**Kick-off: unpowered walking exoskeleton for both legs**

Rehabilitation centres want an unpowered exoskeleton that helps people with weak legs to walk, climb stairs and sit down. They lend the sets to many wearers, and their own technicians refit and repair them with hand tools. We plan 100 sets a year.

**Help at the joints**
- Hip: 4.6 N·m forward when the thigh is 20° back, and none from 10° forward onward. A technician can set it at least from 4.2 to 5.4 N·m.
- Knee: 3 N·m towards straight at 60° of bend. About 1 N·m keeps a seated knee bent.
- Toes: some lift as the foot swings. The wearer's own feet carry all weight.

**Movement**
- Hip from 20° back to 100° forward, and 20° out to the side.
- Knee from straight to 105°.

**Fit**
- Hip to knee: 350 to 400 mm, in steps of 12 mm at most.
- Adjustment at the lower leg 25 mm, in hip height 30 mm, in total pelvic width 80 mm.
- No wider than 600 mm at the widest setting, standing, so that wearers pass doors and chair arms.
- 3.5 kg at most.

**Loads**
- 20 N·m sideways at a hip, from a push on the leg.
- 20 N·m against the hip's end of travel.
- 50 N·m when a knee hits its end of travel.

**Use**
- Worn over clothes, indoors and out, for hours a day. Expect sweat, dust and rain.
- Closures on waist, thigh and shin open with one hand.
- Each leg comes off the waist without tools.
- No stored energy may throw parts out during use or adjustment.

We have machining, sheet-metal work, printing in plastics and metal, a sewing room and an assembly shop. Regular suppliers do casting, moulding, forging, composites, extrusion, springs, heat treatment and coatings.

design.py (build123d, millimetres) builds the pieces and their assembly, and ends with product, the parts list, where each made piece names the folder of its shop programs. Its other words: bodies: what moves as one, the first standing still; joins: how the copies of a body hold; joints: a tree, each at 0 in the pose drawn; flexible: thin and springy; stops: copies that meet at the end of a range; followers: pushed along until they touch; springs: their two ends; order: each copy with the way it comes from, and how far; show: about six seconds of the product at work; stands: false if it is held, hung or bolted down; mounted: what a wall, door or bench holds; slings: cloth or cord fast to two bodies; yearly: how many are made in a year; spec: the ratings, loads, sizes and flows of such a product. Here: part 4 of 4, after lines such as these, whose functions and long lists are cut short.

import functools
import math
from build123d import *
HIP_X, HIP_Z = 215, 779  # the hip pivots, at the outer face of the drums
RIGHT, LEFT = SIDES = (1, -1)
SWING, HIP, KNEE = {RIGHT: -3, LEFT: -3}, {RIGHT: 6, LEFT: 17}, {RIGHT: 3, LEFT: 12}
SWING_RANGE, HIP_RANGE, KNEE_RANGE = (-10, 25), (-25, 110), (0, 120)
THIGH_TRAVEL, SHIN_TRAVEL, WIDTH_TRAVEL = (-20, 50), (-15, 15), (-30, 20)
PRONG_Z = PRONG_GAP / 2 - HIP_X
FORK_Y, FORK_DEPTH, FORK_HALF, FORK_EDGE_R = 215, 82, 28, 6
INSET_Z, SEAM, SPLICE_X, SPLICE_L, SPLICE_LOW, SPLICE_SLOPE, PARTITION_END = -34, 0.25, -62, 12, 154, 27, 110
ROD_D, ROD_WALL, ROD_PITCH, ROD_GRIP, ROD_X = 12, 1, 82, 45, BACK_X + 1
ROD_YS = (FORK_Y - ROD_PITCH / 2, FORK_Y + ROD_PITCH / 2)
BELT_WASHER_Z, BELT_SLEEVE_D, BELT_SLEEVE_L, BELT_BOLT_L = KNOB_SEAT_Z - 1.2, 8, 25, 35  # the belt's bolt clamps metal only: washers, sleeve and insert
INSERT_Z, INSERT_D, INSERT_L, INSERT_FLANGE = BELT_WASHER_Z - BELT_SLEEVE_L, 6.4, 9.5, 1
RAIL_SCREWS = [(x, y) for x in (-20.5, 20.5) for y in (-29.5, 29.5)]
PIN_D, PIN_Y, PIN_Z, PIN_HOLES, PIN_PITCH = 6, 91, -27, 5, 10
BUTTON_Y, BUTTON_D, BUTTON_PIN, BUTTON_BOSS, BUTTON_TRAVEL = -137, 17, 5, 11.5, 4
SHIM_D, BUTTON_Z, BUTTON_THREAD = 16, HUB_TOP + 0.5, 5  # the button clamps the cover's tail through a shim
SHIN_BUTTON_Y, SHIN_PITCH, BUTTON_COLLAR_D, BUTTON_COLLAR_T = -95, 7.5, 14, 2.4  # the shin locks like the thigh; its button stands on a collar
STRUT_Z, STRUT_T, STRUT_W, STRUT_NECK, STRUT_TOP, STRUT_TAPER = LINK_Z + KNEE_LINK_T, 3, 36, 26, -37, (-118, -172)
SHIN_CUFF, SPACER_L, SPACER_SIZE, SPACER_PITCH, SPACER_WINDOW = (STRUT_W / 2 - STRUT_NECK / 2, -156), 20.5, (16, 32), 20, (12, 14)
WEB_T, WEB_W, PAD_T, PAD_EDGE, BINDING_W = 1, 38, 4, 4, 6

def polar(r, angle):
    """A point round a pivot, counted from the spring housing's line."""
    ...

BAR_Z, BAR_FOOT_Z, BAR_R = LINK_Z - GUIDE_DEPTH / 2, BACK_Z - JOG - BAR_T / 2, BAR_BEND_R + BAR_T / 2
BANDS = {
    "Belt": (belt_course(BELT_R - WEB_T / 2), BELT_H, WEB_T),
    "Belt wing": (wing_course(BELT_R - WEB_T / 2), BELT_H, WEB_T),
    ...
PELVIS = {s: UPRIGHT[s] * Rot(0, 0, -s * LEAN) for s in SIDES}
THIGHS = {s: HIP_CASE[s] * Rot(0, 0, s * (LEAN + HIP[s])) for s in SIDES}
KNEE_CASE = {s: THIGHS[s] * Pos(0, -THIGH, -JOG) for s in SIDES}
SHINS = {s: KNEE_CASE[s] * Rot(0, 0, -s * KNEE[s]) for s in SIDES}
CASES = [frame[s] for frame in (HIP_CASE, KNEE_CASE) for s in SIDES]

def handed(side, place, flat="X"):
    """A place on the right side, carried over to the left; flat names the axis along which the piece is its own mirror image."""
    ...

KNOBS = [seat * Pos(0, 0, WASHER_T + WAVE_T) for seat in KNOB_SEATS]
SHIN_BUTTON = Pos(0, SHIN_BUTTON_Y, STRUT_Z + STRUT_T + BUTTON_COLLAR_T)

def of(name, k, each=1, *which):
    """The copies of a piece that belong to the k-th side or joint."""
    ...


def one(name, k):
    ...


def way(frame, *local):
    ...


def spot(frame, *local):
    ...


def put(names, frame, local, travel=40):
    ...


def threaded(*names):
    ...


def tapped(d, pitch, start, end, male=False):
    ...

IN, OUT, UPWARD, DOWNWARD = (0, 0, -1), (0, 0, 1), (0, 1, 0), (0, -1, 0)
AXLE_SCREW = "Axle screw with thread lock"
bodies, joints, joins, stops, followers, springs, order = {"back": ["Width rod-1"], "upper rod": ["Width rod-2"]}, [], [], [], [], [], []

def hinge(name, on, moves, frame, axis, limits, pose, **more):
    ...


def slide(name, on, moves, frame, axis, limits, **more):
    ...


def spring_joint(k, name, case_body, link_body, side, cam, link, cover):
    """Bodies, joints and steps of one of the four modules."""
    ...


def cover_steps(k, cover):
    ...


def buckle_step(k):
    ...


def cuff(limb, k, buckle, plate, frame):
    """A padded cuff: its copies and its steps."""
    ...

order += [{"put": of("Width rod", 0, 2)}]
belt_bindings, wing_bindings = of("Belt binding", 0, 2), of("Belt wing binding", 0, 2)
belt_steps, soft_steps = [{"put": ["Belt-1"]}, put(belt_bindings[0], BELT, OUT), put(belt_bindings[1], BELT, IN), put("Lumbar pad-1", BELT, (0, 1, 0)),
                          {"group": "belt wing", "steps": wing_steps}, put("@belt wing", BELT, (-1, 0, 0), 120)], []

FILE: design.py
for k, (side, hand) in enumerate(zip(SIDES, ("right", "left"))):
    Hand, pelvis, thigh, shin, forward = hand.title(), PELVIS[side], THIGHS[side], SHINS[side], (side, 0, 0)
    fork, arm, inset, carrier, hip_cover, strut, rear = (f"{Hand} {n}-1" for n in ("pelvic fork", "pelvic arm", "arm inset", "belt carrier", "hip cover", "shin strut", "rear strap"))
    rail, pin, block, bar, hip_link, knee_link, harness = (one(n, k) for n in ("Hinge rail", "Hinge pin", "Hinge block", "Thigh bar", "Hip link", "Knee link", "Shoe harness"))
    knobs, bolts, insert = of("Wing knob", k, 3), [*of("Clamp bolt", k, 2), one("Belt bolt", k)], one("Large insert", k)
    nuts, washers, waves, sleeve = of("Clamp nut", k, 2), of("Clamp washer", k, 3), of("Wave washer", k, 3), one("Belt sleeve", k)
    arm_screws, rail_washers, button = of("Arm screw", k, len(RAIL_SCREWS)), of("Rail washer", k, len(RAIL_SCREWS)), one("Hinge pin button", k)
    bridges, posts, bar_stop, guide_pin = of("Guide bridge", k, 2), of("Cuff post", k, 4), one("Bar stop screw", k), one("Guide pin", k)
    guides, guide_screws, collar, shin_button = of("Strut guide", k, 2), of("Guide screw", k, 4), one("Button collar", k), [one("Button body", k + 2), one("Button plunger", k + 2)]
    knee_strap, knee_tape, knee_pad = (one(n, k) for n in ("Lower thigh strap", "Thigh hook tape", "Knee pad"))

    bodies[f"{hand} arm"] = [fork, arm, inset, carrier, one("Hip pad", k), rail, pin, button, *knobs, *bolts, *nuts, *washers, *waves, sleeve, insert, *arm_screws, *rail_washers]
    # The cuffs are drawn for the thighs of this width, so the leg hangs a little further out while the frame is narrowed
    slide(f"{hand} width", "back", f"{hand} arm", pelvis * Pos(side * ROD_X, FORK_Y, PRONG_Z), OUT, WIDTH_TRAVEL, holds_by=[nuts[0], "Width rod-1"], after={f"{hand} swing": 5})
    hinge(f"{hand} swing", f"{hand} arm", f"{hand} hip case", pelvis * Pos(0, PIN_Y, PIN_Z), (-1, 0, 0), SWING_RANGE, SWING[side], holds_by="hand",
          after={f"{'left' if side == RIGHT else 'right'} swing": 15})
    stops.extend({"joint": f"{hand} swing", "at": a - SWING[side], "between": [block, rail]} for a in SWING_RANGE)
    hip_steps = spring_joint(k, f"{hand} hip", f"{hand} hip case", f"{hand} thigh", side, one("Hip cam", k), hip_link, hip_cover)
    slide(f"{hand} button", f"{hand} thigh", f"{hand} button", thigh * Pos(0, BUTTON_Y, BUTTON_Z), OUT, (0, BUTTON_TRAVEL), holds_by=[one("Button body", k), one("Button plunger", k)])
    slide(f"{hand} thigh length", f"{hand} thigh", f"{hand} knee case", thigh * Pos(0, BUTTON_Y, BAR_Z), DOWNWARD, THIGH_TRAVEL, after={f"{hand} button": BUTTON_TRAVEL},
          holds_by=[one("Button plunger", k), bar])
    stops.extend({"joint": f"{hand} thigh length", "at": at, "between": pair} for at, pair in zip(THIGH_TRAVEL, ([bar, hip_link], [bar_stop, bridges[1]])))
    knee_steps = spring_joint(k + 2, f"{hand} knee", f"{hand} knee case", f"{hand} knee link", side, one("Knee cam", k), knee_link, f"{Hand} knee cover-1")
    slide(f"{hand} shin length", f"{hand} knee link", f"{hand} shin", shin * Pos(0, SHIN_BUTTON_Y, STRUT_Z), DOWNWARD, SHIN_TRAVEL, after={f"{hand} shin button": BUTTON_TRAVEL},
          holds_by=[shin_button[1], knee_link])
    slide(f"{hand} shin button", f"{hand} shin", f"{hand} shin button", shin * SHIN_BUTTON, OUT, (0, BUTTON_TRAVEL), holds_by=shin_button)
    stops.extend({"joint": f"{hand} shin length", "at": at, "between": [strut, guide_pin]} for at in SHIN_TRAVEL)
    thigh_cuff, thigh_cuff_steps = cuff("Thigh", k, k + 2, one("Cuff plate", k), thigh)
    shin_cuff, shin_cuff_steps = cuff("Shin", k, k + 4, one("Cuff plate", k + 2), shin)
    front, tethers, rings, adjusters = one("Front strap", k), [one("Front tether", k), one("Rear tether", k)], of("Ankle ring", k, 2), of("Strap adjuster", k, 3)
    bindings, foot_straps = of("Heel flap binding", k, 2) + of("Toe flap binding", k, 2), [one(n, k) for n in ("Toe strap", "Instep strap", "Heel strap")]
    tapes, tabs, loops, heel_tab = of("Harness hook tape", k, 3), of("Loop tab", k, 3), of("Harness loop", k, 3), one("Heel tab", k)
    bodies[f"{hand} hip case"] += [block, *of("Hinge bush", k, 2)]
    bodies[f"{hand} thigh"] += [one("Button shim", k), one("Button body", k), *bridges, *posts, one("Cuff plate", k), *of("Cuff screw", k, 4), *thigh_cuff]
    bodies[f"{hand} button"] = [one("Button plunger", k)]
    bodies[f"{hand} knee case"] += [bar, bar_stop, knee_pad, knee_strap, knee_tape, one("Thigh ring", k)]
    bodies[f"{hand} knee link"] += [guide_pin]
    bodies[f"{hand} shin button"] = [shin_button[1]]
    bodies[f"{hand} shin"] = [strut, *guides, *guide_screws, collar, shin_button[0], one("Cuff spacer", k), one("Cuff plate", k + 2), *of("Spacer screw", k, 2), *shin_cuff, front, rear, *tethers, *rings, *adjusters,
                              harness, one("Harness sole", k), *bindings, *foot_straps, *tapes, *tabs, *loops, heel_tab]
    # The insert is melted in, not pressed. "tie" is a sewn loop, or a strap that its adjuster or its hook tape holds
    joins += [*[[knob, bolt, "glue"] for knob, bolt in zip(knobs, bolts)], [insert, carrier, "press"], [arm, fork, "glue"], [rail, arm, "glue"], *[[nut, fork, "glue"] for nut in nuts], [sleeve, inset, "glue"],
              [inset, fork, "glue"], [inset, arm, "glue"], *[[bush, block, "press"] for bush in of("Hinge bush", k, 2)], [guide_pin, knee_link, "press"],
              ["Belt-1" if side == RIGHT else "Belt wing-1", carrier, "sew"], [one("Hip pad", k), carrier, "glue"], [knee_pad, one("Closing plate", k + 2), "glue"],
              [knee_strap, one("Joint housing", k + 2), "tie"], [knee_strap, one("Thigh ring", k), "tie"], [knee_tape, knee_strap, "sew"],
              [front, strut, "tie"], [rear, strut, "tie"], *[[strap, ring, "tie"] for strap, ring in zip((front, rear, *tethers), rings * 2)],
              *[[strap, adjuster, "tie"] for strap, adjuster in zip((front, front, rear), adjusters)], *[[strap, loop, "tie"] for strap, loop in zip(foot_straps, loops)], *[[loop, tab, "sew"] for loop, tab in zip(loops, tabs)],
              *[[name, harness, "sew"] for name in (*tethers, *bindings, *foot_straps, *tabs, heel_tab)], *[[tape, strap, "sew"] for tape, strap in zip(tapes, foot_straps)],
              [heel_tab, foot_straps[2], "sew"], [one("Harness sole", k), harness, "glue"]]

    knob_groups = [{"group": f"{hand} knob {i + 1}", "steps": [{"put": [bolt]}, put(knob, pelvis * handed(side, place), OUT)]} for i, (knob, bolt, place) in enumerate(zip(knobs, bolts, KNOBS))]
    belt_steps += [{"group": f"{hand} carrier", "steps": [{"put": [carrier]}, put(insert, pelvis, OUT), put(one("Hip pad", k), pelvis, IN)]}, put(f"@{hand} carrier", pelvis, IN, 60)]
    order += [{"group": f"{hand} arm", "steps": [
                  {"put": [fork]}, put(arm, pelvis, polar(1, -side * (90 + SPLICE_SLOPE))), put(rail, pelvis, OUT), put(rail_washers, pelvis, IN), put(arm_screws, pelvis, IN), put(inset, pelvis, OUT),
                  put(sleeve, pelvis, OUT), put(nuts, pelvis, IN)]},
              put(f"@{hand} arm", pelvis, OUT, 60), put(washers[:2], pelvis, (-side, 0, 0)), put(waves[:2], pelvis, (-side, 0, 0)),
              knob_groups[0], put(f"@{hand} knob 1", pelvis, (-side, 0, 0)), knob_groups[1], put(f"@{hand} knob 2", pelvis, (-side, 0, 0)),
              *([{"group": "belt", "steps": belt_steps}, put("@belt", pelvis, IN)] if side == RIGHT else []),
              put(washers[2], pelvis, OUT), put(waves[2], pelvis, OUT), knob_groups[2], put(f"@{hand} knob 3", pelvis, OUT),
              {"group": f"{hand} leg", "steps": [
                  *hip_steps, *cover_steps(k, hip_cover),
                  {"group": f"{hand} block", "steps": [{"put": [block]}, *[put(bush, pelvis, (s * side, 0, 0)) for bush, s in zip(of("Hinge bush", k, 2), SIDES)]]},
                  put(f"@{hand} block", CASES[k], IN), put(of("Mount screw", k, 4), CASES[k], IN),
                  put(bridges, thigh, IN), put(posts, thigh, IN), put(one("Cuff plate", k), thigh, IN), put(of("Cuff screw", k, 4), thigh, IN),
                  {"group": f"{hand} knee", "steps": [
                      *knee_steps, put(guide_pin, shin, OUT),
                      {"group": f"{hand} strut", "steps": [{"put": [strut]}, put(one("Cuff spacer", k), shin, IN), put(one("Cuff plate", k + 2), shin, IN), put(of("Spacer screw", k, 2), shin, IN)]},
                      {"put": [f"@{hand} strut"], "path": [way(shin, 0, 0, 5), way(shin, 0, -100, 0)]}, put(guides, shin, IN), put(guide_screws, shin, IN),
                      put(collar, shin, OUT), put(shin_button, shin, OUT), *cover_steps(k + 2, f"{Hand} knee cover-1"),
                      put(bar, thigh, IN), put(of("Mount screw", k + 2, 4), thigh, IN), put(knee_pad, thigh, IN)]},
                  put(f"@{hand} knee", thigh, DOWNWARD, 120), put(bar_stop, thigh, IN), put(one("Button shim", k), thigh, OUT), put([one("Button body", k), one("Button plunger", k)], thigh, OUT)]},
              put(f"@{hand} leg", pelvis, OUT, 60), put([pin, button], pelvis, forward, 80)]
    soft_steps += [*thigh_cuff_steps, put(one("Thigh ring", k), thigh, forward), *threaded(knee_strap, knee_tape), *shin_cuff_steps,
                   {"group": f"{hand} harness", "steps": [{"put": [harness]}, put(one("Harness sole", k), shin, DOWNWARD), put(bindings[::2], shin, IN), put(bindings[1::2], shin, OUT),
                                                          put(heel_tab, shin, UPWARD), put(loops, shin, UPWARD, 80), *threaded(*tabs, *foot_straps, *tapes)]},
                   put(f"@{hand} harness", shin, DOWNWARD), put(rings + adjusters, shin, forward, 20), *threaded(front, rear, *tethers)]

slide("upper rod", "right arm", "upper rod", PELVIS[RIGHT] * Pos(ROD_X, ROD_YS[1], -HIP_X), OUT, (-WIDTH_TRAVEL[1], WIDTH_TRAVEL[1]), holds_by=["Clamp nut-2", "Width rod-2"])
belt_straps = of("Belt plug strap", 0, 2) + of("Belt socket strap", 0, 2)
belt_buckles = of("Buckle plug", 0, 2) + of("Buckle socket", 0, 2)
# Each half of the belt goes with its arm, and the soft wing is buckled to the other half. Its cloth and the straps have a loop face, in which the hook tapes hold
bodies["right arm"] += ["Belt-1", "Lumbar pad-1", *belt_bindings, *belt_straps, *belt_buckles]
bodies["left arm"] += ["Belt wing-1", "Belt hook tape-1", *wing_bindings]
joins += [["Lumbar pad-1", "Belt-1", "glue"], *[[name, "Belt-1", "sew"] for name in (*belt_bindings, *belt_straps[:2])],
          *[[name, "Belt wing-1", "sew"] for name in ("Belt hook tape-1", *wing_bindings, *belt_straps[2:])], *[[strap, half, "tie"] for strap, half in zip(belt_straps, belt_buckles)]]
belt_steps += [buckle_step(0), buckle_step(1), *threaded(*belt_straps)]
order += soft_steps

ALUMINIUM, SHEET, WHITE, GREY, BLACK = "aluminium 6061-T6", "aluminium 5052-H32", "white paint", "#77777a paint", "#1c1b1e fabric"
MADE = {
    "Width rod": ("aluminium 7075-T6", "#4a4744 anodised aluminium"), "Right pelvic fork": ("PA12", WHITE), "Left pelvic fork": ("PA12", WHITE),
    "Right pelvic arm": ("PA12", WHITE), "Left pelvic arm": ("PA12", WHITE), "Right arm inset": ("PA12", GREY), "Left arm inset": ("PA12", GREY),
    "Right belt carrier": ("PA12", "black paint"), "Left belt carrier": ("PA12", "black paint"), "Wing knob": ("PA12", GREY), "Hinge rail": (ALUMINIUM, "#3a3a3c anodised aluminium"),
    "Clamp nut": ("aluminium 7075-T6", "aluminium"), "Hinge block": (ALUMINIUM, "aluminium"), "Joint housing": (ALUMINIUM, WHITE), "Closing plate": (ALUMINIUM, WHITE),
    "Drum liner": ("PA12", "black paint"), "Axle": ("aluminium 7075-T6", "aluminium"), "Spacer ring": (ALUMINIUM, "aluminium"), "Hip cam": ("case-hardening steel 16MnCr5", "blackened steel"),
    "Knee cam": ("case-hardening steel 16MnCr5", "blackened steel"), "Cam roller": ("bearing steel 100Cr6", "steel"), "Plunger": ("acetal (POM)", "#e6dfc8 plastic"),
    "Spring": ("spring steel", "zinc steel"),  # wire of grade DH
    "Spring seat": (ALUMINIUM, "aluminium"), "Preload catch": ("stainless spring steel 301", "stainless steel"),
    "Hip link": ("aluminium 7075-T6", "#77777a anodised aluminium"), "Knee link": ("aluminium 7075-T6", "#77777a anodised aluminium"), "Right hip cover": ("PA12", WHITE), "Left hip cover": ("PA12", WHITE), "Right knee cover": ("PA12", GREY), "Left knee cover": ("PA12", GREY),
    "Hub sleeve": (ALUMINIUM, "aluminium"), "Bezel": ("PA12", "#14308f paint"), "Dome": ("PA12", WHITE), "Centre cap": ("PA12", WHITE), "Thigh bar": ("aluminium 7075-T6", WHITE),
    "Right shin strut": ("aluminium 7075-T6", WHITE), "Left shin strut": ("aluminium 7075-T6", WHITE),
    "Strut guide": (ALUMINIUM, "#77777a anodised aluminium"), "Button collar": (ALUMINIUM, "aluminium"), "Cuff spacer": ("PA12", "white plastic"), "Cuff plate": (SHEET, WHITE),
    "Guide bridge": (SHEET, "aluminium"), "Knee pad": ("foam", "#26252a foam"), "Belt hook tape": ("fabric", BLACK),
    # The straps are woven webbing, which is only cut to length
    **{name: ("foam", "#26252a foam") if thick == PAD_T else ("fabric", "#2b2830 fabric" if "binding" in name else BLACK) for name, (_, _, thick) in BANDS.items()},
    **{name: ("fabric", "#d88a30 fabric") for name in ("Front strap", "Right rear strap", "Left rear strap")},  # elastic webbing
    "Shoe harness": ("fabric", "#333a2a fabric"), "Harness sole": ("rubber", "#b8843c rubber"), "Heel flap binding": ("fabric", "#1e2142 fabric"), "Toe flap binding": ("fabric", "#1e2142 fabric"),
}
BUTTON = "mini index plunger M8x1, pin 5, travel 4, no rest position"
BUCKLE = "side-release buckle 38 mm, acetal, black"
BEARING = "full-complement ball bearing 6803 2RS, 17 x 26 x 5, static rating 2.3 kN"
NEEDLE = "drawn cup needle bearing HK0408, 4 x 8 x 8"
LOCK_PIN = "ball lock pin 6 x 60, button head 10, stainless, 16 kN double shear"
LARGE_WASHER = {"bought": "large or penny washer ISO7093 M5, 15 x 1, zinc steel", "material": "zinc steel", "finish": "zinc steel", "grams": 1.2}
BOUGHT = {  # the button-head screws and the bar's stop screw have medium thread lock
    **{name: {"bought": size} for name, size in {
        "Clamp bolt": "ISO4017 M5x20", "Wave washer": "DIN137 M5", "Arm screw": "ISO7380 M3x8", "Cover screw": "ISO7380 M3x8",
        "Cuff screw": "ISO7380 M3x25", "Housing screw": "ISO7380 M2.5x6", "Mount screw": "ISO7380 M3x12", "Spacer screw": "ISO7380 M3x25", AXLE_SCREW: "ISO7380 M5x20", "Bar stop screw": "ISO4762 M2.5x4",
        "Preload screw": "ISO4026 M6x25", "Preload collar": "ISO4035 M6", "Guide pin": "ISO2338 6x8"}.items()},
    "Guide screw": {"bought": "ISO7380 M3x10", "finish": "zinc steel"},
    "Bearing outer ring": {"bought": BEARING, "material": "bearing steel 100Cr6", "finish": "bright steel", "grams": 6.4},
    "Bearing inner ring": {"bought": BEARING, "material": "bearing steel 100Cr6", "finish": "bright steel", "grams": 2.8},
    "Belt bolt": {"bought": "hexagon head screw M5 x 35, ISO 4017, 8.8, zinc steel, with a nylon locking patch", "material": "steel 8.8", "finish": "zinc steel", "grams": 5.9,
                  "threads": [tapped(5, 0.8, (0, 0, 0), (0, 0, -BELT_BOLT_L), male=True)]},
    "Belt sleeve": {"bought": "aluminium round spacer M5 x 25, plain, outside 8", "material": "aluminium", "finish": "aluminium", "grams": 1.9},
    "Large insert": {"bought": "flanged heat-set insert M5 x 9.5, flange 8, brass", "material": "brass", "finish": "brass", "grams": 1.4, "threads": [tapped(5, 0.8, (0, 0, 0), (0, 0, -INSERT_L))]},
    "Catch ball": {"bought": "ball 5, grade 100, hardened stainless steel", "material": "stainless steel 420", "finish": "stainless steel", "grams": 0.5},
    "Key plug": {"bought": "push-in blanking plug for a 4 mm hole, silicone, white", "material": "silicone", "finish": "white rubber", "grams": 0.12},
    "Needle cup": {"bought": NEEDLE, "material": "case-hardened sheet steel", "finish": "bright steel", "grams": 0.88},
    "Needle cage": {"bought": NEEDLE, "material": "bearing steel 100Cr6 needles in a steel cage", "finish": "bright steel", "grams": 0.72},
    "Stop buffer": {"bought": "round urethane cord 3, 90 Shore A, cut to 12", "material": "urethane rubber", "finish": "green rubber", "grams": 0.1},
    "Hinge pin": {"bought": LOCK_PIN, "material": "stainless steel 304", "finish": "stainless steel", "grams": 17.5},
    "Hinge pin button": {"bought": LOCK_PIN, "material": "stainless steel 304", "finish": "stainless steel", "grams": 0.4},
    "Cuff post": {"bought": "aluminium round spacer M3 x 15, plain, outside 6", "material": "aluminium", "finish": "aluminium", "grams": 0.82},
    "Rail washer": {"bought": "large or penny washer ISO7093 M3, 9 x 0.8, zinc steel", "material": "zinc steel", "finish": "zinc steel", "grams": 0.35},
    "Clamp washer": LARGE_WASHER,
    "Roller pin": {"bought": "hardened dowel pin 4 m6 x 16, steel, ISO 8734", "material": "hardened steel, 60 HRC", "finish": "ground steel", "grams": 1.6},
    "Dome washer": LARGE_WASHER,
    "Button shim": {"bought": "shim washer 8 x 16 x 0.5, stainless steel", "material": "stainless steel", "finish": "stainless steel", "grams": 0.6},
    "Dome ring": {"bought": "O-ring 8 x 2, NBR 70", "material": "rubber NBR", "finish": "black rubber", "grams": 0.12},
    "Hinge bush": {"bought": "flanged plain bush 6 x 8 x 6, flange 12, plastic", "material": "filled pa6 with solid lubricant", "finish": "dark grey plastic", "grams": 0.28},
    "Button body": {"bought": BUTTON, "material": "stainless steel", "finish": "stainless steel", "grams": 4, "threads": [tapped(8, 1, (0, 0, 0), (0, 0, -BUTTON_THREAD), male=True)]},
    "Button plunger": {"bought": BUTTON, "material": "hardened steel pin with an aluminium knob", "finish": "aluminium", "grams": 7},
    "Buckle socket": {"bought": BUCKLE, "material": "pom", "finish": "black plastic", "grams": 6.4},
    "Buckle plug": {"bought": BUCKLE, "material": "pom", "finish": "black plastic", "grams": 5.6},
    "Strap adjuster": {"bought": "three-bar slide for 20 mm webbing, nickel-plated zinc", "material": "zinc", "finish": "nickel", "grams": 4},
    "Ankle ring": {"bought": "rectangular ring for 20 mm webbing, wire 2.5, nickel-plated steel", "material": "steel", "finish": "nickel", "grams": 2.7},
    "Harness loop": {"bought": "rectangular loop for 20 mm webbing, acetal, black", "material": "pom", "finish": "black plastic", "grams": 0.5},
    "Thigh ring": {"bought": "rectangular ring for 50 mm webbing, wire 2.5, nickel-plated steel", "material": "steel", "finish": "nickel", "grams": 5},
}
STRIDE = [(28, 8, -18, 12), (8, 15, 5, 60), (-18, 12, 28, 8), (5, 60, 8, 15)]  # right hip and knee, left hip and knee


def stance(right_hip, right_knee, left_hip, left_knee, swing=0):
    return {"right hip": right_hip - HIP[RIGHT], "right knee": right_knee - KNEE[RIGHT], "left hip": left_hip - HIP[LEFT], "left knee": left_knee - KNEE[LEFT],
            "right swing": max(swing, 0), "left swing": max(-swing, 0)}


product = {
    "name": "Unpowered lower limb walking exoskeleton",
    "yearly": 100,
    "pieces": {**{name: {"folder": name.lower().replace(" ", "_"), "material": material, "finish": finish,
                         **({"flexible": True} if name == "Preload catch" else {})} for name, (material, finish) in MADE.items()}, **BOUGHT},
    "bodies": bodies,
    "joins": joins,
    "joints": joints,
    "stops": stops,
    "followers": followers,
    "springs": springs,
    "slings": [["Belt wing-1", "right arm", "left arm"]],
    "order": order,
    "show": [*[{"move": stance(*pose), "seconds": 0.55} for pose in STRIDE],
             {"move": stance(72, 85, 0, 5), "seconds": 0.9}, {"move": stance(0, 5, 72, 85), "seconds": 1.1},
             {"move": stance(5, 5, 5, 5, 20), "seconds": 0.8}, {"move": stance(5, 5, 5, 5, -20), "seconds": 0.8}, {"move": stance(HIP[RIGHT], KNEE[RIGHT], HIP[LEFT], KNEE[LEFT]), "seconds": 0.5}],
    "stands": False,
    "mounted": ["Belt-1"],  # it is worn: the waist holds the belt, and the legs hold the cuffs
    "spec": {"grams": 2700,
             # A leg pushed sideways at the knee or the shin cuff, with 20 N m at the hip; the hip on its stop; an unstrapped knee that springs straight
             "loads": [{"on": "Joint housing-3", "newtons": 56, "way": way(THIGHS[RIGHT], *IN), "at": spot(KNEE_CASE[RIGHT], 0, 0, 0)},
                       {"on": "Left shin strut-1", "newtons": 40, "way": way(SHINS[LEFT], *IN), "at": spot(SHINS[LEFT], 0, SHIN_CUFF[1], STRUT_Z)},
                       {"joint": "right hip", "newton_metres": 20}, {"joint": "right knee", "newton_metres": 50}]},
}
